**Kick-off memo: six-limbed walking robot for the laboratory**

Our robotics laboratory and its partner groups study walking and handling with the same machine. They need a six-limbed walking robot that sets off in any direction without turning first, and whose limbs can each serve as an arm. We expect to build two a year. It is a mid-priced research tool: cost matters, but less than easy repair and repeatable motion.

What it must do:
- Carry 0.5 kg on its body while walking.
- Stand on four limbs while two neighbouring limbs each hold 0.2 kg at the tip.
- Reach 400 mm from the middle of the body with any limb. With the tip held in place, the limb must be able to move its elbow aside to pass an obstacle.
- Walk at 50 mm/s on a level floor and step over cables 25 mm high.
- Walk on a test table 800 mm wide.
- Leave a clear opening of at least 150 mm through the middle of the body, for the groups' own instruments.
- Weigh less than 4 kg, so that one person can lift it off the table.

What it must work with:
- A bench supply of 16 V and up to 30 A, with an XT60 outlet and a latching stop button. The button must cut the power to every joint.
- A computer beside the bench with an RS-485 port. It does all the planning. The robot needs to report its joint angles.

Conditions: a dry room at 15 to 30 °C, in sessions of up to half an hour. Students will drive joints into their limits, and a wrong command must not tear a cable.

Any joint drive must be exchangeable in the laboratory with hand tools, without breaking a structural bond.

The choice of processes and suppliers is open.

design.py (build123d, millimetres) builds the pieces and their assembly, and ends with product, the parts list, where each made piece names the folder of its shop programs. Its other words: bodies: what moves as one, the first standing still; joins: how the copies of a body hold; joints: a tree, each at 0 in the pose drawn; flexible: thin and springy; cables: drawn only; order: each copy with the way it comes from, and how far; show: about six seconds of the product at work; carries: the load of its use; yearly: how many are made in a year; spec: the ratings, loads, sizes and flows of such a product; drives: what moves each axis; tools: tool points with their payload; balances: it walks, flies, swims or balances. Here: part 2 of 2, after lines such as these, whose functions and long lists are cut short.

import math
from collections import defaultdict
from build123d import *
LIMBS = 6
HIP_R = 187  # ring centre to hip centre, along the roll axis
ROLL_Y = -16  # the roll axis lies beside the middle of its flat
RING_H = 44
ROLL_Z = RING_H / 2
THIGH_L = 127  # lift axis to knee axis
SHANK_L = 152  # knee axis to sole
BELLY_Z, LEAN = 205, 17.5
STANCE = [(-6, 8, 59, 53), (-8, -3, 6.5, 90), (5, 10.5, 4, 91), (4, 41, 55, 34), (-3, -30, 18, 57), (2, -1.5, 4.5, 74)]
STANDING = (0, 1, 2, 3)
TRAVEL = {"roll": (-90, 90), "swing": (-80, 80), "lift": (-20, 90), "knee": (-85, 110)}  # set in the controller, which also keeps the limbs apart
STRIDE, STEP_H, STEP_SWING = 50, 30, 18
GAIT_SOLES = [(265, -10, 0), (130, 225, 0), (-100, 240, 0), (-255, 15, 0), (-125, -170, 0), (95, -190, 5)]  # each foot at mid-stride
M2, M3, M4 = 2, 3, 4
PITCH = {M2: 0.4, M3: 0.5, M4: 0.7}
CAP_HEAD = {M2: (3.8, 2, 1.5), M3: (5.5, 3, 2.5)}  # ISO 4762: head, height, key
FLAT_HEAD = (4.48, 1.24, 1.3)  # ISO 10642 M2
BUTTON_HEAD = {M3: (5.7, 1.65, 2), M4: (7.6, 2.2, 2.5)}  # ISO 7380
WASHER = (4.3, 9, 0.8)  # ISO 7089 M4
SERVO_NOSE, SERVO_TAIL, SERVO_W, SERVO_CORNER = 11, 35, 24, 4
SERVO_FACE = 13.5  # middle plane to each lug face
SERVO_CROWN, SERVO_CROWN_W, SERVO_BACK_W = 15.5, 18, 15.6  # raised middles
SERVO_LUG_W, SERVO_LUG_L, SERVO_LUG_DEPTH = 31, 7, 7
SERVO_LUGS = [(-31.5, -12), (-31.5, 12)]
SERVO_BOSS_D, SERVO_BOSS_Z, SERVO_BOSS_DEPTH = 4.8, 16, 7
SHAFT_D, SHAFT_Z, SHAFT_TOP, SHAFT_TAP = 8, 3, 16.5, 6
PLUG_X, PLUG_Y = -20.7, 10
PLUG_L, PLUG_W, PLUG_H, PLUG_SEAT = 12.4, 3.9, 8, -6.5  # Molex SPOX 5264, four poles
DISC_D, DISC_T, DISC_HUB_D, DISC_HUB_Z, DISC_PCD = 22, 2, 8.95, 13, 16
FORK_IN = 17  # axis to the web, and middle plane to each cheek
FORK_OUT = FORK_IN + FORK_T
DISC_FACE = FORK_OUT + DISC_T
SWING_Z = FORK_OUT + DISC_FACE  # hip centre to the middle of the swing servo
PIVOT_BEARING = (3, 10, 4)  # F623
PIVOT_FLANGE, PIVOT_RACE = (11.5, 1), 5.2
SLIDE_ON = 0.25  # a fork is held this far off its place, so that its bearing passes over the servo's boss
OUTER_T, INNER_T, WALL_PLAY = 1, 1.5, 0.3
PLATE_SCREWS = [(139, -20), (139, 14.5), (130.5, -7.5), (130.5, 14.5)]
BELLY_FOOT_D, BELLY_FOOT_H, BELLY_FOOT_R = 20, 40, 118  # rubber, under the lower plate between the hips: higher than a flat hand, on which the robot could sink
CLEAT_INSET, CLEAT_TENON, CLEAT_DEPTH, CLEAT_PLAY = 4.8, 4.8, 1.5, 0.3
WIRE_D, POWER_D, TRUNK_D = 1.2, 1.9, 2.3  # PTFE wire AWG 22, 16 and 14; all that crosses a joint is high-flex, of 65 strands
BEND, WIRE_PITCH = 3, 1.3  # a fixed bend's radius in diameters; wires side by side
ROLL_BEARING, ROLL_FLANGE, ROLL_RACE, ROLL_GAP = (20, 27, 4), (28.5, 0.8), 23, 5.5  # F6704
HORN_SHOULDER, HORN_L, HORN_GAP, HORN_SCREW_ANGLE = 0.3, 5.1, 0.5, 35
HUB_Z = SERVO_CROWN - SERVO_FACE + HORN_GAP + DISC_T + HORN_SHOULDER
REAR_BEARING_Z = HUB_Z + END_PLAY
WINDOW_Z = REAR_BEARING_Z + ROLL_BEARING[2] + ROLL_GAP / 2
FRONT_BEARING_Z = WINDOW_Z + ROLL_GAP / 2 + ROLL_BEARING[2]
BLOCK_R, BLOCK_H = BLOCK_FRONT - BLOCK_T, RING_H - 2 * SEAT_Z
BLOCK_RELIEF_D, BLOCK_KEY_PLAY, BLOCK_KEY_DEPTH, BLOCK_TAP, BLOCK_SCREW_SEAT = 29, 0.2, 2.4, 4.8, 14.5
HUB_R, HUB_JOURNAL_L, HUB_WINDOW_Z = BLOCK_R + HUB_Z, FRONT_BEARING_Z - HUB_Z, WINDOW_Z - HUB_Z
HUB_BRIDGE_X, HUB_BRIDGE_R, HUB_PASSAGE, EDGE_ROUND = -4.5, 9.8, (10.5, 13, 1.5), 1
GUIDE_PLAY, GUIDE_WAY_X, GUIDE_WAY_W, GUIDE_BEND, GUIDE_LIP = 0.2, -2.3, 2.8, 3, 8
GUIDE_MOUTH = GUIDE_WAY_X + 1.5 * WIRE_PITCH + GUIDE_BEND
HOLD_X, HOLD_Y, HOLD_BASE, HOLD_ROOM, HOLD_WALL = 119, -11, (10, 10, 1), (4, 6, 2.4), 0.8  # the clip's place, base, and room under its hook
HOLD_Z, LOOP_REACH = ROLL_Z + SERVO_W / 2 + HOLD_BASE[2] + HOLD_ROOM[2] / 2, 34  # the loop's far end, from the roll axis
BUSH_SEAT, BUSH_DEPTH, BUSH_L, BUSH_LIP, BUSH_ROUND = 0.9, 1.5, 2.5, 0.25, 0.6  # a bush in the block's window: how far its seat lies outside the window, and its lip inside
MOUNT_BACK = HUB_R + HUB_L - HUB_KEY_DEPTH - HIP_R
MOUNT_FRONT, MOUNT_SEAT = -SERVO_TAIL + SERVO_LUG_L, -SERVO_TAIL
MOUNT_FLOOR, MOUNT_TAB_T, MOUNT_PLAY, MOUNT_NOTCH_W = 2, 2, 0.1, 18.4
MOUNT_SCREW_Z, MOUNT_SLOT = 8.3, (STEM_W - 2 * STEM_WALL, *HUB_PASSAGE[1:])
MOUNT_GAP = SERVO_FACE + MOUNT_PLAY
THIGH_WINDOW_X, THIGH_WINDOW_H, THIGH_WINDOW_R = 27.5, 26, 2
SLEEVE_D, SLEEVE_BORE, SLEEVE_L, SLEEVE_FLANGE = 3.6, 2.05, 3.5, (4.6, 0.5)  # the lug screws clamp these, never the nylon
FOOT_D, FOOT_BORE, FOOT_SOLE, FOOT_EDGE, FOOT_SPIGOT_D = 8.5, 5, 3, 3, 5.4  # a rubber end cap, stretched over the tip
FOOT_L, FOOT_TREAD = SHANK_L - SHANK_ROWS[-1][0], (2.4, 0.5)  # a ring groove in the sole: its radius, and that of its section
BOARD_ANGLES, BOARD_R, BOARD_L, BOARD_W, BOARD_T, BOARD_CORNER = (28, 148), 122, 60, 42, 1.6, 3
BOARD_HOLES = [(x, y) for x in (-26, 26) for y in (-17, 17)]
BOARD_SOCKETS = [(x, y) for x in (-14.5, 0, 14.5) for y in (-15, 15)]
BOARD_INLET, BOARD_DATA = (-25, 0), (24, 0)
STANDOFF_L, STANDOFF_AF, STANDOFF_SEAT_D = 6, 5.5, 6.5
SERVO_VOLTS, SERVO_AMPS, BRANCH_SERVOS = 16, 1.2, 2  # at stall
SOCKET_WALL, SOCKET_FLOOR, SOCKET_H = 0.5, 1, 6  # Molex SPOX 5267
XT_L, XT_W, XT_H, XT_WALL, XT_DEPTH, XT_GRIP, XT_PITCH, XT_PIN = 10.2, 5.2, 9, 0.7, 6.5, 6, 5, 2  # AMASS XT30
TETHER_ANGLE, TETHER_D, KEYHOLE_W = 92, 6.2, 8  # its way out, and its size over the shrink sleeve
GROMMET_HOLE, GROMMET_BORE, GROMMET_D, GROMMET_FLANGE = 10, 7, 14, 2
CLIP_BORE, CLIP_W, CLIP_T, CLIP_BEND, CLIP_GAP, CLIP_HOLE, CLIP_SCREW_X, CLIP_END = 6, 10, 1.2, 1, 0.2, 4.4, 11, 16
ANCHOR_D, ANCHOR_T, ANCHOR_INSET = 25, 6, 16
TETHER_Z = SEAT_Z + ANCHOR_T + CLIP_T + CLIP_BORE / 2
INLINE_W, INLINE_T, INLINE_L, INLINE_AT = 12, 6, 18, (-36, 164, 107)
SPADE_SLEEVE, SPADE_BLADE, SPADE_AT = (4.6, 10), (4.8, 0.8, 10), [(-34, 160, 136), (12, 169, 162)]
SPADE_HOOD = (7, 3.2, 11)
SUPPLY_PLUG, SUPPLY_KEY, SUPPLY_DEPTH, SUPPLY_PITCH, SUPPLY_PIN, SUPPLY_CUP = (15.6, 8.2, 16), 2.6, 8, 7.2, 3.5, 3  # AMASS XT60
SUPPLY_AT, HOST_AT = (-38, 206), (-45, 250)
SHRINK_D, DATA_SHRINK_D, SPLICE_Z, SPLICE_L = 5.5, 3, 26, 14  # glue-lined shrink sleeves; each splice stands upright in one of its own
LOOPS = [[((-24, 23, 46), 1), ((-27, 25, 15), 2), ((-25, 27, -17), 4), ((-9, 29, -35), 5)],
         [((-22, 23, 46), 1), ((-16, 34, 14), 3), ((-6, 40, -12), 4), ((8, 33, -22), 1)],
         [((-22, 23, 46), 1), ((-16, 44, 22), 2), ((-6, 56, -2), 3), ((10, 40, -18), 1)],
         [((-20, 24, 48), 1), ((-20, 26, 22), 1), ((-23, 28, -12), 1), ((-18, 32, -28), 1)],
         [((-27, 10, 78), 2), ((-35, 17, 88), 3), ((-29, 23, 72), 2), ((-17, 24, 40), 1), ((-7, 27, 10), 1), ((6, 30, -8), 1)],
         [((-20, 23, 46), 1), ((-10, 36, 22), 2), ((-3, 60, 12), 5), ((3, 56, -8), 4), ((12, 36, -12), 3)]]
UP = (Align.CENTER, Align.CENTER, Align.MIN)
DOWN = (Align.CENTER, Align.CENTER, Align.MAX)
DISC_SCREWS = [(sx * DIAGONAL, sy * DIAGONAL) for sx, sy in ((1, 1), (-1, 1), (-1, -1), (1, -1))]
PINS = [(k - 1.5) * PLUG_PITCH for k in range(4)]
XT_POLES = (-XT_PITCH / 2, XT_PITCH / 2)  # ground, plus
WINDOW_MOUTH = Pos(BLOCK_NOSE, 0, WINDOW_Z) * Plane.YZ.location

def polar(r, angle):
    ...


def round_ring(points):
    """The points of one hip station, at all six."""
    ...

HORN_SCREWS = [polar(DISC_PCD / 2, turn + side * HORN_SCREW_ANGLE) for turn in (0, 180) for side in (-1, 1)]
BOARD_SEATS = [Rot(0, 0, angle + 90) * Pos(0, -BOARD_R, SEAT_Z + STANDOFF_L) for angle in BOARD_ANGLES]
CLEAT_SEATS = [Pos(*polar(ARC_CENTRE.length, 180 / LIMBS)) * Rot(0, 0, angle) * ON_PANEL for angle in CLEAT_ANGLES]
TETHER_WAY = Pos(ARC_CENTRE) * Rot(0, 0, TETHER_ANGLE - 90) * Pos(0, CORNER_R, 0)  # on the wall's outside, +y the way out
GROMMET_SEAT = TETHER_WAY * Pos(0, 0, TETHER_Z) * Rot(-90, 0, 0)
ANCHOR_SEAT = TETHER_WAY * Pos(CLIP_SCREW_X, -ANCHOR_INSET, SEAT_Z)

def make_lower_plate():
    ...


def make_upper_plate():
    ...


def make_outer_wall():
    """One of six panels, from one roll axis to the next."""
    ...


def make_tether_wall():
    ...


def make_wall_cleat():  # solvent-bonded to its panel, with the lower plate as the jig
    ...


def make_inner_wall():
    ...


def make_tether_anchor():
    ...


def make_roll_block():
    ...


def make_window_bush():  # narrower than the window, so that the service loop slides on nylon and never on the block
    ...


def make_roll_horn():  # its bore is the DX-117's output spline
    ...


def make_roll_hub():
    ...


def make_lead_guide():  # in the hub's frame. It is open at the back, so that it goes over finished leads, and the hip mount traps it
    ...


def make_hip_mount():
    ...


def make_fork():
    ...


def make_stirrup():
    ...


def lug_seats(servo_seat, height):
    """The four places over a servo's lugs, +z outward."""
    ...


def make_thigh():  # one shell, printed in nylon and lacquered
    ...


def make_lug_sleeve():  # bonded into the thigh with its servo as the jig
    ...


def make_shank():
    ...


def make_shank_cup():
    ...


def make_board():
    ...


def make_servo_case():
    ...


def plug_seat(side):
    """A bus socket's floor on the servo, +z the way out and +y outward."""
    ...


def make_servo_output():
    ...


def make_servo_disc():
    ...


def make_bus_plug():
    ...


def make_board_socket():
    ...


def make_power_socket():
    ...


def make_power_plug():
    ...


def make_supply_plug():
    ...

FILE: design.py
def make_inline_plug():
    with BuildPart() as plug:
        Box(INLINE_W, INLINE_T, INLINE_L / 2, align=UP)
        Box(INLINE_W - 1, INLINE_T - 1, INLINE_L / 2, align=DOWN)
        with Locations(*[(x, INLINE_T / 2, INLINE_L / 4) for x in (-INLINE_W / 4, INLINE_W / 4)]):
            Box(1, 1.6, INLINE_L / 2)
        with Locations(*[(x, 0, z * INLINE_L / 2) for x in PINS for z in (1, -1)]):
            Box(1.9, 2.6, 3, mode=Mode.SUBTRACT)
    return plug.part


def make_spade_terminal():
    with BuildPart() as spade:
        Cylinder(SPADE_SLEEVE[0] / 2, SPADE_SLEEVE[1], align=UP)
        Cylinder(WIRE_D / 2, SPADE_SLEEVE[1] - 1, align=UP, mode=Mode.SUBTRACT)
        with Locations((0, 0, SPADE_SLEEVE[1])):
            Box(*SPADE_BLADE, align=UP)
        with Locations(Pos(0, 0, SPADE_SLEEVE[1] + SPADE_BLADE[2] - 3) * Rot(90, 0, 0)):
            Hole(0.9)
    return spade.part


def make_spade_socket():
    with BuildPart() as spade:
        Cylinder(SPADE_SLEEVE[0] / 2, SPADE_SLEEVE[1], align=UP)
        Cylinder(WIRE_D / 2, SPADE_SLEEVE[1] - 1, align=UP, mode=Mode.SUBTRACT)
        with Locations((0, 0, SPADE_SLEEVE[1])):
            Box(*SPADE_HOOD, align=UP)
        with Locations((0, 0, SPADE_SLEEVE[1] + SPADE_HOOD[2])):
            Box(*SPADE_BLADE, align=DOWN, mode=Mode.SUBTRACT)
    return spade.part


def make_grommet():
    with BuildPart() as grommet:
        with Locations((0, 0, GROMMET_FLANGE / 2), (0, 0, -OUTER_T - GROMMET_FLANGE / 2)):
            Cylinder(GROMMET_D / 2, GROMMET_FLANGE)
        fillet(grommet.edges().filter_by(GeomType.CIRCLE), 0.4 * GROMMET_FLANGE)
        Cylinder(GROMMET_HOLE / 2, OUTER_T, align=DOWN)
        Hole(GROMMET_BORE / 2)
    return grommet.part


def make_tether_clip():
    r, bend = (CLIP_BORE + CLIP_T) / 2, CLIP_BEND + CLIP_T / 2
    middle, upper = r + CLIP_T / 2, 1.5 * CLIP_T + CLIP_GAP
    fall = math.degrees(math.asin((middle - upper - bend) / (r + bend)))
    bend_x = polar(r + bend, fall)[0]
    with BuildPart() as clip:
        with BuildLine(Plane.XZ) as path:
            Line((CLIP_END, CLIP_T / 2), (0, CLIP_T / 2))
            CenterArc((0, middle), r, -90, -270 - fall)
            CenterArc((bend_x, upper + bend), bend, 180 - fall, 90 + fall)
            Line((bend_x, upper), (CLIP_END, upper))
        with BuildSketch(Plane((CLIP_END, 0, CLIP_T / 2), x_dir=(0, 1, 0), z_dir=(-1, 0, 0))):
            Rectangle(CLIP_W, CLIP_T)
        sweep(path=path.line)
        with Locations((CLIP_SCREW_X, 0)):
            Hole(CLIP_HOLE / 2)
        fillet(clip.edges().filter_by(Axis.Z).group_by(Axis.X)[-1], 0.4 * CLIP_W)
    return clip.part


def make_foot():
    with BuildPart() as foot:
        Cylinder(FOOT_D / 2, FOOT_L, align=UP)
        fillet(foot.edges().group_by(Axis.Z)[-1], FOOT_EDGE)
        Cylinder(FOOT_BORE / 2, FOOT_L - FOOT_SOLE, align=UP, mode=Mode.SUBTRACT)
        with Locations((0, 0, FOOT_L)):
            Torus(*FOOT_TREAD, mode=Mode.SUBTRACT)
    return foot.part


def make_belly_foot():
    with BuildPart() as foot:
        Cylinder(BELLY_FOOT_D / 2, BELLY_FOOT_H, align=UP)
        fillet(foot.edges().group_by(Axis.Z)[-1], EDGE_ROUND)
    return foot.part


def make_standoff():
    with BuildPart() as standoff:
        with BuildSketch():
            RegularPolygon(STANDOFF_AF / 2, 6, major_radius=False)
            Circle(M3 / 2, mode=Mode.SUBTRACT)
        extrude(amount=STANDOFF_L)
    return standoff.part


def bearing_ring(inner, outer, width, flange=None):
    with BuildPart() as ring:
        Cylinder(outer / 2, width, align=UP)
        if flange:
            Cylinder(flange[0] / 2, flange[1], align=UP)
        Hole(inner / 2)
    return ring.part


def make_lead_clip():  # its hook presses on the wires, which are pushed in under the lip one by one
    width, length, height = HOLD_ROOM
    with BuildPart() as clip:
        with BuildSketch(Plane.XZ):
            with Locations((0, HOLD_BASE[2] + height / 2)):
                RectangleRounded(width + 2 * HOLD_WALL, height + 2 * HOLD_WALL, HOLD_WALL)
                Rectangle(width, height, mode=Mode.SUBTRACT)
                Rectangle(width, height, align=(Align.MAX, Align.MAX), mode=Mode.SUBTRACT)
        extrude(amount=length / 2, both=True)
        Box(*HOLD_BASE, align=UP)
    return clip.part


def make_washer():
    return bearing_ring(*WASHER)


def make_roll_bearing_outer():
    return bearing_ring(ROLL_RACE + 0.1, *ROLL_BEARING[1:], ROLL_FLANGE)


def make_roll_bearing_inner():
    return bearing_ring(ROLL_BEARING[0], ROLL_RACE, ROLL_BEARING[2])


def make_pivot_bearing_outer():
    return bearing_ring(PIVOT_RACE + 1, *PIVOT_BEARING[1:], PIVOT_FLANGE)


def make_pivot_bearing_inner():
    return bearing_ring(PIVOT_BEARING[0], PIVOT_RACE + 0.9, PIVOT_BEARING[2])


def screw(d, length, head, outline):
    """A socket screw along -z; outline is its head, from the shank to the axis."""
    with BuildPart() as part:
        with BuildSketch(Plane.XZ):
            Polygon((0, -length), (d / 2, -length), *outline, align=None)
        revolve(axis=Axis.Z)
        with BuildSketch(Plane.XY.offset(outline[-1][1])):
            RegularPolygon(head[2] / 2, 6, major_radius=False)
        extrude(amount=-0.55 * head[1], mode=Mode.SUBTRACT)
    return part.part


def make_cap_screw(d, length):
    r, h = CAP_HEAD[d][0] / 2, CAP_HEAD[d][1]
    return screw(d, length, CAP_HEAD[d], [(d / 2, 0), (r, 0), (r, h), (0, h)])


def make_flat_screw(length):
    return screw(M2, length, FLAT_HEAD, [(M2 / 2, -FLAT_HEAD[1]), (FLAT_HEAD[0] / 2, 0), (0, 0)])


def make_button_screw(d, length):
    r, h = BUTTON_HEAD[d][0] / 2, BUTTON_HEAD[d][1]
    return screw(d, length, BUTTON_HEAD[d], [(d / 2, 0), (r, 0), (r, 0.15 * h), (0.8 * r, 0.65 * h), (0.48 * r, h), (0, h)])


# ---------------------------------------------------------------- places

RING = Pos(0, 0, BELLY_Z) * Rot(-LEAN, 0, 0)


def limb_frames(i, angles):
    roll, swing, lift, knee = angles
    f = {"station": RING * Rot(0, 0, 360 / LIMBS * i)}
    f["hip"] = f["station"] * Pos(HIP_R, ROLL_Y, ROLL_Z)
    f["roll"] = f["hip"] * Rot(roll, 0, 0)
    f["swing"] = f["roll"] * Rot(0, 0, swing)
    f["lift"] = f["swing"] * Rot(0, lift, 0)
    f["knee"] = f["lift"] * Pos(THIGH_L, 0, 0) * Rot(0, knee, 0)
    return f


def at(frame, *point):
    return tuple((frame * Pos(*point)).position)


def way(frame, *direction):
    return tuple(Vector(at(frame, *direction)) - frame.position)


def sole_height(i, angles):
    knee = limb_frames(i, angles)["knee"]
    return at(knee, SHANK_L - FOOT_EDGE, 0, 0)[2] - FOOT_EDGE - (FOOT_D / 2 - FOOT_EDGE) * math.sqrt(1 - way(knee, 1, 0, 0)[2] ** 2)


def planted(i, angles):
    """The same angles with the knee trimmed so that the foot stands on the floor."""
    roll, swing, lift, knee = angles
    for _ in range(6):
        here, next_to = (sole_height(i, (roll, swing, lift, knee + step)) for step in (0, 0.1))
        knee -= 0.1 * here / (next_to - here)
    return roll, swing, lift, knee


POSE = [planted(i, a) if i in STANDING else a for i, a in enumerate(STANCE)]
FRAMES = [limb_frames(i, a) for i, a in enumerate(POSE)]
ALONG_ROLL = Plane((0, 0, 0), x_dir=(0, -1, 0), z_dir=(1, 0, 0)).location
ROLL_SERVO = Pos(BLOCK_R - SERVO_FACE - HIP_R, 0, 0) * ALONG_ROLL
SWING_SERVO = Plane((0, 0, SWING_Z), x_dir=(1, 0, 0), z_dir=(0, 0, -1)).location
ACROSS = Plane((0, 0, 0), x_dir=(1, 0, 0), z_dir=(0, -1, 0)).location
LIFT_SERVO, KNEE_SERVO, HIP_FORK = ACROSS * Rot(0, 0, 180), Pos(THIGH_L, 0, 0) * ACROSS, ACROSS * Rot(0, 0, 90)
TURNED = Rot(180, 0, 0)
PIVOT_SEAT = Pos(0, 0, -FORK_OUT - PIVOT_FLANGE[1])

places, bodies, joins, joints, drives, order, cables = defaultdict(list), {"ring": []}, [], [], [], [], []


def copy(piece, body, place):
    """Enters one copy of a piece, and gives its name."""
    places[piece].append(place)
    bodies.setdefault(body, []).append(name := f"{piece}-{len(places[piece])}")
    return name


def put(names, frame, direction, travel):
    return {"put": names if isinstance(names, list) else [names], "from": way(frame, *direction), "travel": travel}


def screws(piece, body, seats, travel):
    """The step that drives a screw into each of these parallel seats."""
    return put([copy(piece, body, seat) for seat in seats], seats[0], (0, 0, 1), travel)


def servo(axis, n, seat, turned, case_body, output_body, frame, direction, angle, on, moves):
    """One servo with its joint and drive. seat: the case; turned: the output."""
    # Peak and speed are the unit's at 16 V. No continuous rating is known: "rated" is the controller's limit for standing, 40% of stall
    case, output = copy("Servo case", case_body, seat), copy("Servo output", output_body, turned)
    joints.append({"name": f"{axis} {n}", "type": "hinge", "on": on, "moves": moves, "at": tuple(frame.position), "axis": way(frame, *direction),
                   "range": [round(end - angle, 1) for end in TRAVEL[axis]]})
    drives.append({"joint": f"{axis} {n}", "by": [case, output], "rated": 1.5, "peak": 3.7, "speed": 465, "brake": False})
    steps = [{"put": [case, output]}]
    for side in (1, -1):
        plug = copy("Bus plug", case_body, seat * plug_seat(side))
        joins.append([plug, case, "press"])  # held by its contact springs and friction ramp
        steps.append(put(plug, seat, (0, 0, -1), 12))
    return steps


def disc(turned, body, centre_screw="Centre screw"):
    return [put(copy("Servo disc", body, turned), turned, (0, 0, 1), 12), screws(centre_screw, body, [turned * Pos(0, 0, DISC_FACE)], 12)]


def pivoted(piece, turned, case_body, fork_body):
    """A fork or stirrup, its bearing pressed in while it is bare and its cheek can lie on an anvil."""
    fork, seat = copy(piece, fork_body, turned), turned * PIVOT_SEAT
    rings = [copy("Pivot bearing outer", fork_body, seat), copy("Pivot bearing inner", case_body, seat)]
    joins.append([rings[0], fork, "press"])
    return group(f"{fork} with bearing", [{"put": [fork]}, put(rings, seat, (0, 0, -1), 8)])


def slide_on(name, turned, case_body, travel):
    """A fork goes over its servo, or with a negative travel a servo into its fork; then the pivot is screwed to the servo's back."""
    return [{"put": [name], "path": [way(turned, 0, 0, -math.copysign(SLIDE_ON, travel)), way(turned, travel, 0, 0)]},
            screws("Pivot screw", case_body, [turned * PIVOT_SEAT * TURNED], 14)]


def disc_screws(turned, body):
    return screws("Disc screw", body, [turned * Pos(x, y, DISC_FACE) for x, y in DISC_SCREWS], 8)


def web_screws(turned, body):
    return screws("Web screw", body, [turned * Plane((FORK_IN, y, z), z_dir=(-1, 0, 0)).location for y, z in DISC_SCREWS], 8)


def on_lugs(piece, body, seat, height):
    """The two steps that put a screw or a sleeve on each of a servo's four lugs."""
    seats = lug_seats(seat, height)
    return [screws(piece, body, seats[k:k + 2], 12) for k in (0, 2)]


def sleeved(seat, body, shell):
    """A servo's fastening in a thigh."""
    sleeves = on_lugs("Lug sleeve", body, seat, SERVO_FACE)
    joins.extend([sleeve, shell, "glue"] for step in sleeves for sleeve in step["put"])
    return sleeves + on_lugs("Thigh screw", body, seat, SERVO_FACE + SLEEVE_L)


def group(name, steps):
    order.append({"group": name, "steps": steps})
    return "@" + name


# The ring: six roll units between two plates. The leads are laid and plugged in before the inner wall and the lid go on
floor = copy("Lower plate", "ring", RING)
pillars = [copy("Standoff", "ring", RING * seat * Pos(x, y, -STANDOFF_L)) for seat in BOARD_SEATS for x, y in BOARD_HOLES]
anchor, ANCHOR_TOP = copy("Tether anchor", "ring", RING * ANCHOR_SEAT), RING * ANCHOR_SEAT * Pos(0, 0, ANCHOR_T)
joins += [[piece, floor, "glue"] for piece in (anchor, *pillars)]
order += [{"put": [floor]}, put([anchor, *pillars], RING, (0, 0, 1), 10)]
for i, f in enumerate(FRAMES):
    n, mount, seat, turned = i + 1, f"mount {i + 1}", f["hip"] * ROLL_SERVO, f["roll"] * ROLL_SERVO
    steps = servo("roll", n, seat, turned, "ring", mount, f["hip"], (1, 0, 0), POSE[i][0], "ring", mount)
    clip = copy("Lead clip", "ring", f["station"] * Pos(HOLD_X, HOLD_Y, ROLL_Z + SERVO_W / 2))
    joins.append([clip, drives[-1]["by"][0], "glue"])
    drive = group(f"roll servo {n}", [*steps, put(clip, RING, (0, 0, 1), 8)])
    rear, hub_seat = seat * Pos(0, 0, SERVO_FACE), turned * Pos(0, 0, SERVO_FACE + HUB_Z)
    block, hub, bush = copy("Roll block", "ring", rear), copy("Roll hub", mount, hub_seat), copy("Window bush", "ring", rear * WINDOW_MOUTH * Pos(0, 0, -BUSH_DEPTH))
    joins.append([bush, block, "glue"])
    steps = [{"put": [block]}, put(bush, rear, (1, 0, 0), 6)]
    for flange in (rear * Pos(0, 0, REAR_BEARING_Z), rear * Pos(0, 0, FRONT_BEARING_Z) * TURNED):  # pressed by their flanges, each from its own side
        rings = [copy("Roll bearing outer", "ring", flange), copy("Roll bearing inner", mount, flange)]
        joins += [[rings[0], block, "press"], [rings[1], hub, "glue"]]
        steps.append(put(rings, flange, (0, 0, -1), 14))
    horn = copy("Roll horn", mount, hub_seat)
    joins.append([horn, drives[-1]["by"][1], "press"])
    steps += [put(hub, rear, (0, 0, 1), 18), put(horn, rear, (0, 0, -1), 12),
              screws("Hub screw", mount, [hub_seat * Pos(x, y, -HORN_SHOULDER - DISC_T) * TURNED for x, y in HORN_SCREWS], 14),
              put(drive, rear, (0, 0, -1), 15),  # pushed in with the hub's face on the bench, the servo finds its centre in the horn before its screws are tightened
              screws("Block screw", "ring", [rear * Pos(x, y, BLOCK_SCREW_SEAT) for x, y in SERVO_LUGS], 28)]
    order += [put(group(f"roll unit {n}", steps), RING, (0, 0, 1), 50), screws("Plate screw", "ring", [f["station"] * Pos(x, y, 0) * TURNED for x, y in PLATE_SCREWS], 10)]


def board_plugs(seat):
    """Where a board's plugs sit: those of the six branches, of the bus and of the supply."""
    data, inlet = (seat * Pos(x, y, BOARD_T) * Rot(0, 0, 90) for x, y in (BOARD_DATA, BOARD_INLET))
    return [seat * Pos(x, y, BOARD_T + SOCKET_FLOOR) for x, y in BOARD_SOCKETS] + [data * Pos(0, 0, SOCKET_FLOOR), inlet * Pos(0, 0, XT_H)]


for n, seat in enumerate((RING * seat for seat in BOARD_SEATS), 1):
    board, (*small, inlet) = copy("Board", "ring", seat), board_plugs(seat)
    sockets = [copy("Board socket", "ring", plug * Pos(0, 0, -SOCKET_FLOOR)) for plug in small] + [copy("Power socket", "ring", inlet * Pos(0, 0, -XT_H))]
    plugs = [copy("Bus plug", "ring", plug) for plug in small] + [copy("Power plug", "ring", inlet)]
    joins += [[s, board, "solder"] for s in sockets] + [[p, s, "press"] for p, s in zip(plugs, sockets)]  # the plugs hold by their contact springs
    order += [put(group(f"board {n}", [{"put": [board]}, put(sockets, seat, (0, 0, 1), 10)]), seat, (0, 0, 1), 40),
              screws("Plate screw", "ring", [seat * Pos(x, y, BOARD_T) for x, y in BOARD_HOLES], 10), put(plugs, seat, (0, 0, 1), 10)]
clip_top = ANCHOR_TOP * Pos(0, 0, 2 * CLIP_T + CLIP_GAP)
order += [put(copy("Tether clip", "ring", ANCHOR_TOP * Pos(-CLIP_SCREW_X, 0, 0)), RING, (0, 0, 1), 10), put(copy("Clip washer", "ring", clip_top), RING, (0, 0, 1), 10),
          screws("Clip screw", "ring", [clip_top * Pos(0, 0, WASHER[2])], 12)]
for i, f in enumerate(FRAMES):  # a panel comes in from outside, and drops into its recesses
    panel, cleats = copy("Tether wall" if i == 1 else "Outer wall", "ring", f["station"]), [f["station"] * seat for seat in CLEAT_SEATS]
    steps = [{"put": [panel]}, *[put(copy("Wall cleat", "ring", seat), seat, (1, 0, 0), 10) for seat in cleats]]
    joins += [[*step["put"], panel, "glue"] for step in steps[1:]]
    if i == 1:  # the grommet is on the tether before its plugs are
        steps.append(put(copy("Grommet", "ring", RING * GROMMET_SEAT), RING, (0, 0, -1), 20))
    order.append({"put": [group(f"panel {i + 1}", steps)], "path": [way(RING, 0, 0, CLEAT_DEPTH - CLEAT_PLAY / 2), way(f["station"], *polar(20, 180 / LIMBS), 0)]})
for i, f in enumerate(FRAMES):  # both leads are threaded through hub and mount; then the guide goes over them into the hub
    mount, channel = f"mount {i + 1}", f["roll"] * Pos(MOUNT_BACK + MOUNT_FLOOR, 0, 0) * ALONG_ROLL
    order += [put(copy("Lead guide", mount, f["roll"] * Pos(HUB_R - HIP_R, 0, 0) * ALONG_ROLL), channel, (0, 0, 1), 18), put(copy("Hip mount", mount, f["roll"]), channel, (0, 0, 1), 10),
              screws("Stem screw", mount, [channel * Pos(0, side * MOUNT_SCREW_Z) for side in (1, -1)], 12)]
order += [put(copy("Inner wall", "ring", RING), RING, (0, 0, 1), 50), put(copy("Upper plate", "ring", RING * Pos(0, 0, RING_H)), RING, (0, 0, 1), 45),
          screws("Plate screw", "ring", [RING * Pos(p.X, p.Y, RING_H) for p in round_ring(PLATE_SCREWS)], 10)]
belly_feet = [copy("Belly foot", "ring", RING * Pos(p.X, p.Y, 0) * TURNED) for p in round_ring([polar(BELLY_FOOT_R, 180 / LIMBS)])]
joins += [[piece, floor, "glue"] for piece in belly_feet]
order.append(put(belly_feet, RING, (0, 0, -1), 20))

# The limbs, from the mount outward
feet = []
for i, f in enumerate(FRAMES):
    n = i + 1
    mount, yoke, thigh, shank = (f"{link} {n}" for link in ("mount", "yoke", "thigh", "shank"))
    seat, turned, hip_turned = f["roll"] * SWING_SERVO, f["swing"] * SWING_SERVO, f["swing"] * HIP_FORK
    steps = servo("swing", n, seat, turned, mount, yoke, f["swing"], (0, 0, 1), POSE[i][1], mount, yoke)
    steps += [*slide_on(pivoted("Stirrup", turned, mount, yoke), turned, mount, 40), *disc(turned, yoke, "Pilot screw"),
              put(pivoted("Fork", hip_turned, thigh, yoke), turned, (0, 0, 1), 8), web_screws(hip_turned, yoke)]
    unit = group(f"swing unit {n}", steps)
    order += [put(unit, seat, (1, 0, 0), 15), *on_lugs("Lug screw", mount, seat, MOUNT_GAP + MOUNT_TAB_T)]

    down, turned = f["knee"] * Plane.YZ.location, f["knee"] * ACROSS
    cone, cup = copy("Shank", shank, f["knee"]), copy("Shank cup", shank, down * Pos(0, 0, FORK_OUT))
    foot = copy("Foot", shank, down * Pos(0, 0, SHANK_L - FOOT_L))
    joins += [[cup, cone, "glue"], [foot, cone, "press"]]
    feet.append(foot)
    lower = group(shank, [{"put": [cone]}, put(cup, down, (0, 0, -1), 20), put(foot, down, (0, 0, 1), 8),
                          put(pivoted("Fork", turned, thigh, shank), down, (0, 0, -1), 8), web_screws(turned, shank)])

    hip_seat, seat, shell = f["lift"] * LIFT_SERVO, f["lift"] * KNEE_SERVO, copy("Thigh", thigh, f["lift"])
    lift_servo = group(f"lift servo {n}", servo("lift", n, hip_seat, hip_turned, thigh, yoke, f["lift"], (0, 1, 0), POSE[i][2], yoke, thigh))
    knee_servo = group(f"knee servo {n}", servo("knee", n, seat, turned, thigh, shank, f["knee"], (0, 1, 0), POSE[i][3], thigh, shank))
    leg = group(f"leg {n}", [{"put": [shell]}, put(lift_servo, hip_seat, (1, 0, 0), 20), *sleeved(hip_seat, thigh, shell),
                             put(knee_servo, seat, (1, 0, 0), 20), *sleeved(seat, thigh, shell),
                             *slide_on(lower, turned, thigh, 45), *disc(turned, shank), disc_screws(turned, shank)])
    order += [*slide_on(leg, hip_turned, thigh, -35), *disc(hip_turned, yoke), disc_screws(hip_turned, yoke)]


# Supply: one rail of 16 V, 30 A from a bench supply, whose latching stop button opens it and so cuts every drive. There is no other source.
# 24 servos stall at 1.2 A each, 28.8 A in all: XT60 supply plug (30 A), AWG 14 up the tether, spliced behind the clip to an AWG 16 pair for each board.
# The splices of plus, ground, A and B stand 10 mm and more apart, each soldered and sealed in its own sleeve. Clip and tether sleeve hold whole wires only.
# Each board, 14.4 A: XT30 (15 A), slow 15 A main fuse, surge diode, buffer capacitor, and six branches, each with a slow 3 A fuse in a holder.
# A branch feeds two servos, 2.4 A, through AWG 22 and bus plugs rated 3 A, so that a limb has two:
#   hip branch -> roll servo -> red lead through service loop and hub -> swing servo;
#   leg branch, plus and ground only -> service loop and hub -> free loop -> lift servo -> lead in the thigh -> knee servo.
# RS-485 A and B: computer's plug -> inline plug -> both boards -> hip branch -> roll and swing servo -> free loop -> lift and knee servo.
# Each board terminates and biases the pair. Its signal ground: computer's plug -> inline plug -> second board -> 0.5 A resettable fuse -> ground.
# The two spades are an outlet for a payload: 16 V from the first board, behind the stop button, a 0.5 A resettable fuse and a diode that lets nothing in.
# Each servo holds its own driver, controller and potentiometer. There are no brakes, fans or other sensors.
def lead(d, finish, route):
    """A cable through (body, place) or (body, place, direction); between its ends it runs smoothly."""
    through = []
    for k, (body, place, *given) in enumerate(route):
        before, after = (Vector(route[min(max(k + step, 0), len(route) - 1)][1]) for step in (-1, 1))
        legs = [v.normalized() for v in (Vector(place) - before, after - Vector(place)) if v.length > 0]
        through.append([body, place, given[0] if given else tuple((legs[0] + legs[-1]).normalized())])
    cables.append({"d": d, "finish": finish, "through": through})


def bent(corners, d=WIRE_D):
    """The route of a wire that runs straight from corner to corner, and is bent round each."""
    points = [Vector(place) for _, place in corners]
    runs = [(b - a).normalized() for a, b in zip(points, points[1:])]
    route = [(*corners[0], tuple(runs[0]))]
    for (body, _), point, before, after in zip(corners[1:], points[1:], runs, runs[1:]):
        reach = BEND * d * math.tan(math.radians(before.get_angle(after)) / 2)
        route += [(body, tuple(point - before * reach), tuple(before)), (body, tuple(point + after * reach), tuple(after))]
    route.append((*corners[-1], tuple(runs[-1])))
    return [stop for stop, after in zip(route, route[1:]) if math.dist(stop[1], after[1]) > 0.1] + route[-1:]


def pole(body, plug, x, sense):
    """Where a wire leaves (sense 1) or enters (-1) the back of a plug."""
    return body, at(plug, x, 0, PLUG_H), way(plug, 0, 0, sense)


def crimped(spade):
    """A wire's end, through a spade terminal's barrel."""
    return [("ring", at(spade, 0, 0, z), way(spade, 0, 0, 1)) for z in (0, SPADE_SLEEVE[1] - 1)]


def passes(body, frame, points):
    return [(body, at(frame, *p)) for p in points]


U_TURN, LEAD_OUT = 2 * BEND * WIRE_D, 2  # a wire leaves its crimp straight before it bends
LANE_Z, LANE_STEP, LANE_LEAD = ROLL_Z + PLUG_Y + U_TURN, 15, 7  # under the lid; degrees between a lane's corners, and to its first
FEEDS = [(0, -1, 1), (2, 4, 3)]  # the limbs of each board, in the order of its pairs of sockets
LANES = [(None, 120), (102.5, 106.4), (None, 111)]  # for each of those, the radii at which hip branch and leg branch run under the lid
BESIDE = {1: ROLL_Y + SERVO_TAIL + 2.5, -1: ROLL_Y - SERVO_NOSE - 2.5}  # where leads come to a roll servo, at its tail or its nose
DROP_X, TURN_X, TURN_Y = 110, 111, 8  # the hip branch goes down there; a leg branch that comes from the nose turns back there
BUNDLE = [(a * WIRE_PITCH, b * WIRE_PITCH / 2) for a, b in ((-1, -1), (0, -1), (1, -1), (1, 1), (-1, 1), (0, 1))]  # the red lead, then the leg branch
STEM_TOP = SWING_Z + SERVO_CROWN + 4


def under_lid(r, start, end):
    """Corners along the lid at radius r, over the roll servos, from one angle toward another."""
    between = sorted((a for a in range(-90, 270, LANE_STEP) if min(start, end) + LANE_LEAD < a < max(start, end) - LANE_LEAD), reverse=end < start)
    return passes("ring", RING, [(*polar(r, a), LANE_Z) for a in (start, *between)])


def round_back(plug, x, rise):
    """Corners from a roll servo's plug round to the servo's upper or lower side."""
    turn = PLUG_H + LEAD_OUT + U_TURN / 2
    return passes("ring", plug, [(x, 0, PLUG_H), (x, 0, turn), (x, rise, turn)])


def loop_end(f, a, b):
    """The far end of a service loop. Nothing holds it there: as the hip rolls, the whole loop bends, to 8 mm radius at the stops."""
    clip, hub = Vector(HOLD_X, HOLD_Y, HOLD_Z), Vector(BLOCK_R + WINDOW_Z, ROLL_Y, ROLL_Z)
    across = Vector(hub.X - clip.X, 0, hub.Z - clip.Z).normalized()
    far = (clip + hub) / 2 + across.cross(Vector(0, b, 0))
    return "ring", at(f["station"], far.X, ROLL_Y - LOOP_REACH - a, far.Z), way(f["station"], *across)


def through_hub(f, mount, a, b, before, top, after):
    """A wire's route through the clip, round the service loop, through the guide and up the stem. a, b: its place in the bundle."""
    x, y, channel = BLOCK_R + WINDOW_Z - HIP_R + a, -GUIDE_WAY_X - a, (MOUNT_BACK + MOUNT_FLOOR + MOUNT_SEAT) / 2 - b
    over_screw = channel + CAP_HEAD[M2][1]
    return [*bent([*before, *passes("ring", f["station"], [(HOLD_X - a, HOLD_Y - HOLD_ROOM[1] / 2, HOLD_Z + b)])]), loop_end(f, a, b),
            *bent([*passes(mount, f["roll"], [(x, -GUIDE_MOUTH, b), (x, y, b), (over_screw, y, b), (over_screw, y, 12), (channel, -a, 21), (channel, -a, top)]), *after])]

for seat, middle, limbs in zip(BOARD_SEATS, BOARD_ANGLES, FEEDS):
    plugs = board_plugs(RING * seat)
    for i, leg_plug, hip_plug, (hip_lane, leg_lane) in zip(limbs, plugs[::2], plugs[1::2], LANES):
        f, angle, mount, yoke, thigh = FRAMES[i], 360 / LIMBS * i, *(f"{link} {i % LIMBS + 1}" for link in ("mount", "yoke", "thigh"))
        roll_in, roll_out = (f["hip"] * ROLL_SERVO * plug_seat(side) for side in (1, -1))
        swing_in, swing_out = (f["roll"] * SWING_SERVO * plug_seat(side) for side in (1, -1))
        lift_in, lift_out = (f["lift"] * LIFT_SERVO * plug_seat(side) for side in (1, -1))
        side, plug_top = 1 if middle > angle else -1, at(RING.inverse() * hip_plug, 0, 0, PLUG_H)[2]
        start, end = middle - side * LANE_LEAD, angle + math.degrees(math.atan2(BESIDE[side], DROP_X))
        for k, x in enumerate(PINS):  # ground, plus, A, B
            fan = k - 1.5
            drop, rise, low = DROP_X - side * fan * WIRE_PITCH, 6 + side * fan * WIRE_PITCH, RING_H - LANE_Z
            lane = under_lid(hip_lane - side * fan * WIRE_PITCH, start, end) if hip_lane else []
            lead(WIRE_D, "black rubber", bent([*passes("ring", hip_plug, [(x, 0, PLUG_H), (x, 0, PLUG_H + rise)]), *lane,
                                               *passes("ring", f["station"], [(drop, BESIDE[side], plug_top + rise), (drop, BESIDE[side], low), (drop, ROLL_Y - PLUG_X + x, low)]),
                                               *round_back(roll_in, x, U_TURN)[::-1]]))

            (a, b), y = BUNDLE[k], ROLL_Y - PLUG_X - x
            on_servo = passes("ring", f["station"], [(HOLD_X - 15 - 3 * b, y, HOLD_Z + b), (HOLD_X - a, y, HOLD_Z + b)])
            lead(WIRE_D, "#a8221c plastic", through_hub(f, mount, a, b, [*round_back(roll_out, x, U_TURN + 2), *on_servo], STEM_TOP + 0.6 * k,
                                                        passes(mount, swing_in, [(x, 0, PLUG_H + 4 + 0.6 * k), (x, 0, PLUG_H)])))

            hang = [(px + 0.9 * fan * spread, py + (0.6 if k % 2 else -0.6) * spread, pz + 0.7 * fan * spread) for (px, py, pz), spread in LOOPS[i]]
            crown = [] if hang[0][2] > STEM_TOP + 10 else [(PLUG_X + x, PLUG_Y + 6.5, STEM_TOP + 1)]
            first = [pole(mount, swing_out, x, 1)]
            if k < 2:  # the leg branch passes the swing servo by
                (a, b), apart = BUNDLE[len(PINS) + k], (0.5 - k) * WIRE_PITCH
                arrival = [(HOLD_X - a, BESIDE[side])] if side > 0 else [(TURN_X - apart, BESIDE[side]), (TURN_X - apart, TURN_Y + apart)]
                to_clip = [(*p, LANE_Z) for p in (*arrival, (HOLD_X - a, TURN_Y + apart))] + [(HOLD_X - a, HOLD_Y + HOLD_BASE[1] / 2, HOLD_Z + b)]
                before = [*passes("ring", leg_plug, [(x, 0, PLUG_H), (x, 0, PLUG_H + LANE_Z - plug_top)]),
                          *under_lid(leg_lane + side * apart, start - apart / 2, end), *passes("ring", f["station"], to_clip)]
                first = through_hub(f, mount, a, b, before, STEM_TOP + 2, passes(mount, f["roll"], [(-32 - apart, 5 + apart, STEM_TOP + 3)]))
            lead(WIRE_D, "black rubber", [*first, *passes(mount, f["roll"], crown + hang[:-2]), *passes(yoke, f["roll"], hang[-2:-1]),
                                          *passes(thigh, f["roll"], hang[-1:]), pole(thigh, lift_in, x, -1)])

            halves = [[(-PLUG_X - pin, SERVO_CROWN + 3, PLUG_Y), (THIGH_WINDOW_X + 3, SERVO_CROWN + 3, z), (SERVO_TAIL + 3, SERVO_CROWN + 2, z), (THIGH_L / 2 - 10, 8 + fan * WIRE_PITCH, z)]
                      for pin, z in ((x, -fan * WIRE_PITCH), (-x, fan * WIRE_PITCH))]
            lead(WIRE_D, "black rubber", bent([pole(thigh, lift_out, x, 1)[:2], *passes(thigh, f["lift"], halves[0] + [(THIGH_L - px, py, pz) for px, py, pz in halves[1][::-1]]),
                                               pole(thigh, f["lift"] * KNEE_SERVO * plug_seat(1), x, -1)[:2]]))

INLINE, TETHER = Pos(*INLINE_AT), RING * TETHER_WAY * Pos(0, 0, TETHER_Z)
SUPPLY, HOST = Pos(*SUPPLY_AT, SUPPLY_PLUG[1] / 2) * Rot(-90, 0, 0), Pos(*HOST_AT, PLUG_W / 2) * Rot(90, 0, 180)
SPADES = [Pos(*SPADE_AT[0]) * Rot(0, 95, 0) * Rot(0, 0, 90), Pos(*SPADE_AT[1]) * Rot(0, -88, 0) * Rot(0, 0, 90)]
SLEEVE_IN, SLEEVE_OUT, LEAVE_X = -24, 4, 7  # along the tether's way out; where its wires leave a board
RUNS = {"ground": (106.4, 82.5, (-1.15, -1.05)), "plus": (108.4, 75, (1.15, -1.05)),  # each wire's lane, the angle at which it comes down, and its place in the sleeve
        "A": (100.6, 88, (1.9, 0.6)), "B": (101.9, 97.5, (-1.9, 0.6)), "signal ground": (103.2, 94.5, (0, 0.3)),
        "outlet ground": (103.2, 92.5, (-0.8, 1.4)), "outlet plus": (104.5, 90.5, (0.8, 1.4))}
order += [{"put": [copy(piece, "ring", place)], "from": (0, 1, 0), "travel": 30}  # these hang on their wires
          for piece, place in (("Inline plug", INLINE), ("Spade terminal", SPADES[0]), ("Spade socket", SPADES[1]), ("Supply plug", SUPPLY), ("Bus plug", HOST))]


def downright(name, *heights):
    """Corners on the line on which a tether wire comes down from its lane."""
    r, angle, _ = RUNS[name]
    return passes("ring", RING, [(*polar(r, angle), z) for z in heights])


def from_board(n, plug, x, back, name, d=WIRE_D):
    """Corners from a plug on board n: low over the board, clear of the service loop beside it, then up to the lid and along its lane."""
    (r, end, _), middle, seat = RUNS[name], BOARD_ANGLES[n], RING * BOARD_SEATS[n]
    sense, (px, py, pz) = math.copysign(1, end - middle), at(seat.inverse() * plug, x, 0, back + BEND * d)
    turn = sense * LEAVE_X + math.copysign(0.5, px) * py
    return [("ring", at(plug, x, 0, back)), *passes("ring", seat, [(px, py, pz), (turn, py, pz)]), *under_lid(r, middle + math.degrees(math.asin(turn / r)), end),
            ("ring", at(RING, *polar(r, end - sense * math.degrees(d / 2 / r)), LANE_Z))]


def through_sleeve(name, before, d=WIRE_D):
    """A tether wire's route down to the floor, and out through clip and grommet."""
    bx, bz = RUNS[name][2]
    return bent([*before, *downright(name, TETHER_Z + bz), *passes("ring", TETHER, [(bx, SLEEVE_IN - 2 * d, bz), (bx, SLEEVE_OUT, bz)])], d)


def spliced(name, shrink, d=WIRE_D):
    """The sleeve of a splice, and the route of the one wire that leaves it."""
    lead(shrink, "black rubber", downright(name, SPLICE_Z + SPLICE_L / 2, SPLICE_Z - SPLICE_L / 2))
    return through_sleeve(name, downright(name, SPLICE_Z), d)


def hanging(route, x, bow, behind):
    """The same route, and on down toward the inline plug, clear of the next hip mount as it rolls."""
    out = Vector(route[-1][1])
    return [*route, *[("ring", tuple(out + step)) for step in ((-2, 9.5, -13), (x + bow / 2 - 24, behind + 9, -22))], ("ring", at(INLINE, x + bow, behind, 26))]


def twisted(phase):
    """A tether wire's run from the inline plug down to the floor."""
    return passes("ring", INLINE, [(dx + r * math.cos(z / 9 + phase), r * math.sin(z / 9 + phase), z - INLINE_AT[2])
                                   for dx, r, z in ((-1, 1.4, 86), (-3, 1.4, 70), (-5, 1.4, 55), (-7, 2, 42), (-5, 2, 33), (-4, 2.5, 15))])


def to_host(route, x, pin, phase):
    """A wire of the bus, as far as the inline plug, and from there to the computer's plug."""
    lead(WIRE_D, "black rubber", [*hanging(route, x, 0, 0), ("ring", at(INLINE, x, 0, INLINE_L / 2 - 1), (0, 0, -1))])
    lead(WIRE_D, "black rubber", [("ring", at(INLINE, x, 0, 1 - INLINE_L / 2), (0, 0, -1)), *twisted(phase), ("ring", at(SUPPLY, x - 13, 3, 4), (0, 1, 0)), pole("ring", HOST, pin, -1)])


DATA_PLUGS, POWER_PLUGS = zip(*[board_plugs(RING * seat)[-2:] for seat in BOARD_SEATS])
for name, side, x, bow, cup in zip(("ground", "plus"), (-1, 1), (PINS[0], PINS[3]), (-5, 7), XT_POLES):
    for n, inlet in enumerate(POWER_PLUGS):
        lead(POWER_D, "black rubber", [("ring", at(inlet, cup, 0, XT_GRIP / 2), way(inlet, 0, 0, 1)),
                                       *bent([*from_board(n, inlet, cup, XT_GRIP, name, POWER_D), *downright(name, SPLICE_Z)], POWER_D)])
    lead(TRUNK_D, "black rubber", [*hanging(spliced(name, SHRINK_D, TRUNK_D), x, bow, INLINE_T / 2), *passes("ring", INLINE, [(x, INLINE_T, INLINE_L / 2), (x, INLINE_T, -INLINE_L / 2)]),
                                   *twisted(x), *[("ring", at(SUPPLY, side * SUPPLY_PITCH / 2, 0, z), (0, 1, 0)) for z in (-20, SUPPLY_CUP)]])
for name, x, pin in zip("AB", PINS[2:0:-1], PINS[2:]):
    for n, data in enumerate(DATA_PLUGS):
        lead(WIRE_D, "black rubber", bent([*from_board(n, data, pin, PLUG_H, name), *downright(name, SPLICE_Z)]))
    to_host(spliced(name, DATA_SHRINK_D), x, pin, x)
to_host(through_sleeve("signal ground", from_board(1, DATA_PLUGS[1], PINS[0], PLUG_H, "signal ground")), PINS[3], PINS[0], 0)
for name, pin, spade, slack in zip(("outlet ground", "outlet plus"), PINS, SPADES, ([(-7, 159, 158), (-22, 157, 149), (-42, 159, 145)], [(1, 163, 169), (17, 171, 174), (25, 170, 168)])):
    lead(WIRE_D, "black rubber", [*through_sleeve(name, from_board(0, DATA_PLUGS[0], pin, PLUG_H, name)), *passes("ring", Location(), slack), *crimped(spade)])  # plus is in the hood
lead(TETHER_D, "black rubber", passes("ring", TETHER, [(0, SLEEVE_IN, 0), (0, SLEEVE_OUT, 0)]))  # glue-lined shrink sleeve, which the clip squeezes
lead(SHRINK_D, "black rubber", passes("ring", INLINE, [(-1, 0, -20), (-3, 0, -37), (-5, 0, -52)]))  # shrink sleeve that binds the five wires


def stance(angles, seconds):
    return {"move": {f"{axis} {i + 1}": round(value - drawn, 1) for i, limb in angles.items() for axis, value, drawn in zip(TRAVEL, limb, POSE[i])}, "seconds": seconds}


def reaching(i, sole, swing):
    """Roll, swing, lift and knee that bring limb i's sole to a place, with the swing given."""
    x, y, z = at(FRAMES[i]["hip"].inverse(), *sole)
    out = x / math.cos(math.radians(swing))
    aside = out * math.sin(math.radians(swing))
    drop = math.sqrt(y * y + z * z - aside * aside)
    knee = math.acos((out * out + drop * drop - THIGH_L**2 - SHANK_L**2) / (2 * THIGH_L * SHANK_L))
    lift = math.atan2(drop, out) - math.atan2(SHANK_L * math.sin(knee), THIGH_L + SHANK_L * math.cos(knee))
    return math.degrees(math.atan2(y, -z) - math.atan2(aside, drop)), swing, math.degrees(lift), math.degrees(knee)


def stride(phase, limbs=range(LIMBS), seconds=0.4):
    """One quarter of the gait: one tripod pushes back while the other is carried forward."""
    angles = {}
    for i in limbs:
        along, raised = ((1, 0), (0, 0), (-1, 0), (0, 1))[(phase + 2 * i) % 4]
        sole = Vector(GAIT_SOLES[i]) + (along * STRIDE / 2, 0, raised * STEP_H)
        swing = along * STEP_SWING * way(FRAMES[i]["hip"], 0, 1, 0)[0] * (i in STANDING)
        angles[i] = reaching(i, sole + (0, 0, sole.Z - sole_height(i, reaching(i, sole, swing))), swing)
    return stance(angles, seconds)


show = [stance({4: (50, -35, -15, 10), 5: (-50, 35, -15, 10)}, 1), stance({4: (-30, 15, 10, 95), 5: (30, -15, 10, 95)}, 1), stride(1, (4,), 0.5), stride(3, (5,), 0.5),
        stride(1, (3,)), stride(3, (3,)),  # the fourth limb stands far out, and steps in before a tripod is lifted
        stride(3, (0, 2, 4)), stride(4, (0, 2, 4)), *[stride(phase) for phase in range(5, 13)]]

if __name__ == "__main__":
    def copies(piece, shape):
        return [place * shape for place in places[piece]]

    assembly = Compound(children=[
        *copies("Lower plate", make_lower_plate()),  # Lower plate
        *copies("Upper plate", make_upper_plate()),  # Upper plate
        *copies("Outer wall", make_outer_wall()),  # Outer wall
        *copies("Tether wall", make_tether_wall()),  # Tether wall
        *copies("Wall cleat", make_wall_cleat()),  # Wall cleat
        *copies("Inner wall", make_inner_wall()),  # Inner wall
        *copies("Tether anchor", make_tether_anchor()),  # Tether anchor
        *copies("Roll block", make_roll_block()),  # Roll block
        *copies("Window bush", make_window_bush()),  # Window bush
        *copies("Roll horn", make_roll_horn()),  # Roll horn
        *copies("Roll hub", make_roll_hub()),  # Roll hub
        *copies("Lead guide", make_lead_guide()),  # Lead guide
        *copies("Hip mount", make_hip_mount()),  # Hip mount
        *copies("Stirrup", make_stirrup()),  # Stirrup
        *copies("Fork", make_fork()),  # Fork
        *copies("Thigh", make_thigh()),  # Thigh
        *copies("Lug sleeve", make_lug_sleeve()),  # Lug sleeve
        *copies("Shank", make_shank()),  # Shank
        *copies("Shank cup", make_shank_cup()),  # Shank cup
        *copies("Foot", make_foot()),  # Foot
        *copies("Belly foot", make_belly_foot()),  # Belly foot
        *copies("Board", make_board()),  # Board
        *copies("Servo case", make_servo_case()),  # Servo case
        *copies("Servo output", make_servo_output()),  # Servo output
        *copies("Servo disc", make_servo_disc()),  # Servo disc
        *copies("Bus plug", make_bus_plug()),  # Bus plug
        *copies("Board socket", make_board_socket()),  # Board socket
        *copies("Power socket", make_power_socket()),  # Power socket
        *copies("Power plug", make_power_plug()),  # Power plug
        *copies("Supply plug", make_supply_plug()),  # Supply plug
        *copies("Inline plug", make_inline_plug()),  # Inline plug
        *copies("Spade terminal", make_spade_terminal()),  # Spade terminal
        *copies("Spade socket", make_spade_socket()),  # Spade socket
        *copies("Grommet", make_grommet()),  # Grommet
        *copies("Lead clip", make_lead_clip()),  # Lead clip
        *copies("Tether clip", make_tether_clip()),  # Tether clip
        *copies("Clip washer", make_washer()),  # Clip washer
        *copies("Standoff", make_standoff()),  # Standoff
        *copies("Roll bearing outer", make_roll_bearing_outer()),  # Roll bearing outer
        *copies("Roll bearing inner", make_roll_bearing_inner()),  # Roll bearing inner
        *copies("Pivot bearing outer", make_pivot_bearing_outer()),  # Pivot bearing outer
        *copies("Pivot bearing inner", make_pivot_bearing_inner()),  # Pivot bearing inner
        *copies("Plate screw", make_button_screw(M3, 6)),  # Plate screw
        *copies("Centre screw", make_button_screw(M3, 8)),  # Centre screw
        *copies("Pivot screw", make_button_screw(M3, 10)),  # Pivot screw
        *copies("Clip screw", make_button_screw(M4, 8)),  # Clip screw
        *copies("Pilot screw", make_cap_screw(M3, 8)),  # Pilot screw
        *copies("Stem screw", make_cap_screw(M2, 6)),  # Stem screw
        *copies("Lug screw", make_cap_screw(M2, 8)),  # Lug screw
        *copies("Thigh screw", make_cap_screw(M2, 10)),  # Thigh screw
        *copies("Block screw", make_cap_screw(M2, 20)),  # Block screw
        *copies("Hub screw", make_flat_screw(6)),  # Hub screw
        *copies("Disc screw", make_flat_screw(4)),  # Disc screw
        *copies("Web screw", make_flat_screw(6)),  # Web screw
    ])


def tapped(d, start, end):
    return {"male": False, "d": d, "pitch": PITCH[d], "from": start, "to": end}


SERVO = f"bus servo DX-117 class, {SERVO_VOLTS} V {SERVO_AMPS} A, 3.7 N m, 193:1 metal gears, potentiometer, RS-485"
ROLL_BALLS, PIVOT_BALLS = "flanged ball bearing F6704-ZZ, 20 x 27 x 4, flange 28.5 x 0.8", "flanged ball bearing F623-ZZ, 3 x 10 x 4"

product = {
    "name": "Six-limbed walking robot",
    "yearly": 2,
    "pieces": {
        "Lower plate": {"folder": "lower_plate", "material": "phenolic laminate", "finish": "#1f1814 plastic"},
        "Upper plate": {"folder": "upper_plate", "material": "phenolic laminate", "finish": "#1f1814 plastic"},
        "Outer wall": {"folder": "outer_wall", "material": "ABS", "finish": "#101114 paint"},
        "Tether wall": {"folder": "tether_wall", "material": "ABS", "finish": "#101114 paint"},
        "Wall cleat": {"folder": "wall_cleat", "material": "ABS", "finish": "black plastic"},
        "Inner wall": {"folder": "inner_wall", "material": "ABS", "finish": "#93302a paint"},
        "Tether anchor": {"folder": "tether_anchor", "material": "aluminium 6061-T6", "finish": "aluminium"},
        "Roll block": {"folder": "roll_block", "material": "aluminium 6061-T6", "finish": "aluminium"},
        "Window bush": {"folder": "window_bush", "material": "PA12", "finish": "#1c1c1e plastic"},
        "Roll horn": {"folder": "roll_horn", "material": "aluminium 7075-T6", "finish": "aluminium"},
        "Roll hub": {"folder": "roll_hub", "material": "aluminium 6061-T6", "finish": "#121214 anodised"},
        "Lead guide": {"folder": "lead_guide", "material": "PA12", "finish": "#1c1c1e plastic"},
        "Hip mount": {"folder": "hip_mount", "material": "aluminium 7075-T6", "finish": "aluminium"},
        "Stirrup": {"folder": "stirrup", "material": "aluminium 6061-T6", "finish": "aluminium"},
        "Fork": {"folder": "fork", "material": "aluminium 6061-T6", "finish": "aluminium"},
        "Thigh": {"folder": "thigh", "material": "PA12", "finish": "#0e0e10 paint"},
        "Lug sleeve": {"folder": "lug_sleeve", "material": "brass C360", "finish": "brass"},
        "Shank": {"folder": "shank", "material": "PA12", "finish": "#1c1c1e plastic"},
        "Shank cup": {"folder": "shank_cup", "material": "aluminium 6061-T6", "finish": "aluminium"},
        "Foot": {"bought": "push-on rubber end cap, 5 mm bore, 8.5 x 9, 60 Shore A", "material": "rubber", "finish": "black rubber", "grams": 0.4},
        "Belly foot": {"bought": "solid rubber buffer 20 x 40, plain ends, 60 Shore A", "material": "rubber", "finish": "black rubber", "grams": 15},
        "Board": {"folder": "board", "material": "FR4", "finish": "green plastic"},
        "Servo case": {"bought": SERVO, "material": "PA6-GF30", "finish": "#18181a plastic", "grams": 62,
                       "threads": [tapped(M2, (x, y, s * SERVO_FACE), (x, y, s * (SERVO_FACE - SERVO_LUG_DEPTH))) for x, y in SERVO_LUGS for s in (1, -1)]
                       + [tapped(M3, (0, 0, -SERVO_BOSS_Z), (0, 0, SERVO_BOSS_DEPTH - SERVO_BOSS_Z))]},
        "Servo output": {"bought": SERVO, "material": "steel", "finish": "steel", "grams": 6, "threads": [tapped(M3, (0, 0, SHAFT_TOP), (0, 0, SHAFT_TOP - SHAFT_TAP))]},
        "Servo disc": {"bought": "splined servo horn, 22 mm, four tapped and four countersunk M2 holes on PCD 16", "material": "aluminium", "finish": "aluminium", "grams": 2.4,
                       "threads": [tapped(M2, (*polar(DISC_PCD / 2, 90 * k), DISC_FACE), (*polar(DISC_PCD / 2, 90 * k), FORK_OUT)) for k in range(4)]},
        "Bus plug": {"bought": "crimp plug Molex SPOX 5264, 4 poles, 2.5 mm, keyed", "material": "PA6", "finish": "#e3dcc4 plastic", "grams": 0.5},
        "Board socket": {"bought": "board header Molex SPOX 5267, 4 poles, 2.5 mm", "material": "PA6", "finish": "#e3dcc4 plastic", "grams": 0.4},
        "Power socket": {"bought": "board header AMASS XT30UPB-M, 15 A, 30 A peak", "material": "PA6", "finish": "yellow plastic", "grams": 0.8},
        "Power plug": {"bought": "cable plug AMASS XT30U-F, 15 A, 30 A peak, keyed", "material": "PA6", "finish": "yellow plastic", "grams": 0.9},
        "Supply plug": {"bought": "DC supply plug AMASS XT60-M, 16 V, 30 A, 60 A peak, keyed", "material": "PA6", "finish": "black plastic", "grams": 3.2},
        "Inline plug": {"bought": "wire-to-wire plug and socket, 4 poles, 2.5 mm, keyed, 3 A", "material": "PA6", "finish": "#e0d3b4 plastic", "grams": 1.2},
        "Spade terminal": {"bought": "insulated crimp spade terminal 4.8 x 0.8, blue", "material": "brass", "finish": "#24456e plastic", "grams": 0.6},
        "Spade socket": {"bought": "fully insulated crimp spade receptacle 4.8 x 0.8, blue", "material": "PA6", "finish": "#24456e plastic", "grams": 0.8},
        "Grommet": {"bought": "rubber grommet for a 10 mm hole, 10 x 7, 1 mm panel", "material": "rubber", "finish": "black rubber", "grams": 0.65, "flexible": True},
        "Lead clip": {"bought": "self-adhesive nylon cable clip 10 x 10, for a bundle of 4 x 2.5", "material": "PA6", "finish": "black plastic", "grams": 0.16},
        "Tether clip": {"bought": "nylon P-clip 6 mm, 10 wide, M4, black", "material": "PA6", "finish": "black plastic", "grams": 0.65, "flexible": True},
        "Clip washer": {"bought": "ISO7089 M4", "finish": "stainless steel"},
        "Standoff": {"bought": "brass board pillar M3 x 6, tapped through", "material": "brass", "finish": "brass", "grams": 1.05,
                     "threads": [tapped(M3, (0, 0, STANDOFF_L), (0, 0, 0))]},
        "Roll bearing outer": {"bought": ROLL_BALLS, "material": "bearing steel", "finish": "ground steel", "grams": 3.9},
        "Roll bearing inner": {"bought": ROLL_BALLS, "material": "bearing steel", "finish": "ground steel", "grams": 2.4},
        "Pivot bearing outer": {"bought": PIVOT_BALLS, "material": "bearing steel", "finish": "steel", "grams": 1.3},
        "Pivot bearing inner": {"bought": PIVOT_BALLS, "material": "bearing steel", "finish": "steel", "grams": 0.5},
        "Plate screw": {"bought": "ISO7380 M3x6", "finish": "stainless steel"},
        "Centre screw": {"bought": "ISO7380 M3x8", "finish": "stainless steel"},
        "Pivot screw": {"bought": "ISO7380 M3x10", "finish": "stainless steel"},
        "Clip screw": {"bought": "ISO7380 M4x8", "finish": "stainless steel"},
        "Pilot screw": {"bought": "ISO4762 M3x8"},
        "Stem screw": {"bought": "ISO4762 M2x6"},
        "Lug screw": {"bought": "ISO4762 M2x8"},
        "Thigh screw": {"bought": "ISO4762 M2x10", "finish": "stainless steel"},
        "Block screw": {"bought": "ISO4762 M2x20"},
        "Hub screw": {"bought": "ISO10642 M2x6", "finish": "stainless steel"},
        "Disc screw": {"bought": "ISO10642 M2x4", "finish": "stainless steel"},
        "Web screw": {"bought": "ISO10642 M2x6", "finish": "stainless steel"},
    },
    "bodies": bodies,
    "joins": joins,
    "joints": joints,
    "drives": drives,
    "cables": cables,
    "order": order,
    "balances": True,
    "carries": [{"on": ["Upper plate-1"], "newtons": 5}],
    "tools": [{"on": "Upper plate-1", "at": at(RING, 0, 0, RING_H), "payload_kg": 0.5},
              *[{"on": feet[i], "at": at(FRAMES[i]["knee"], SHANK_L, 0, 0), "payload_kg": 0.2} for i in range(LIMBS) if i not in STANDING]],
    "show": show,
    "spec": {"grams": 3500, "volts": SERVO_VOLTS},  # an estimate from 24 servos of 70 g and the structure
}
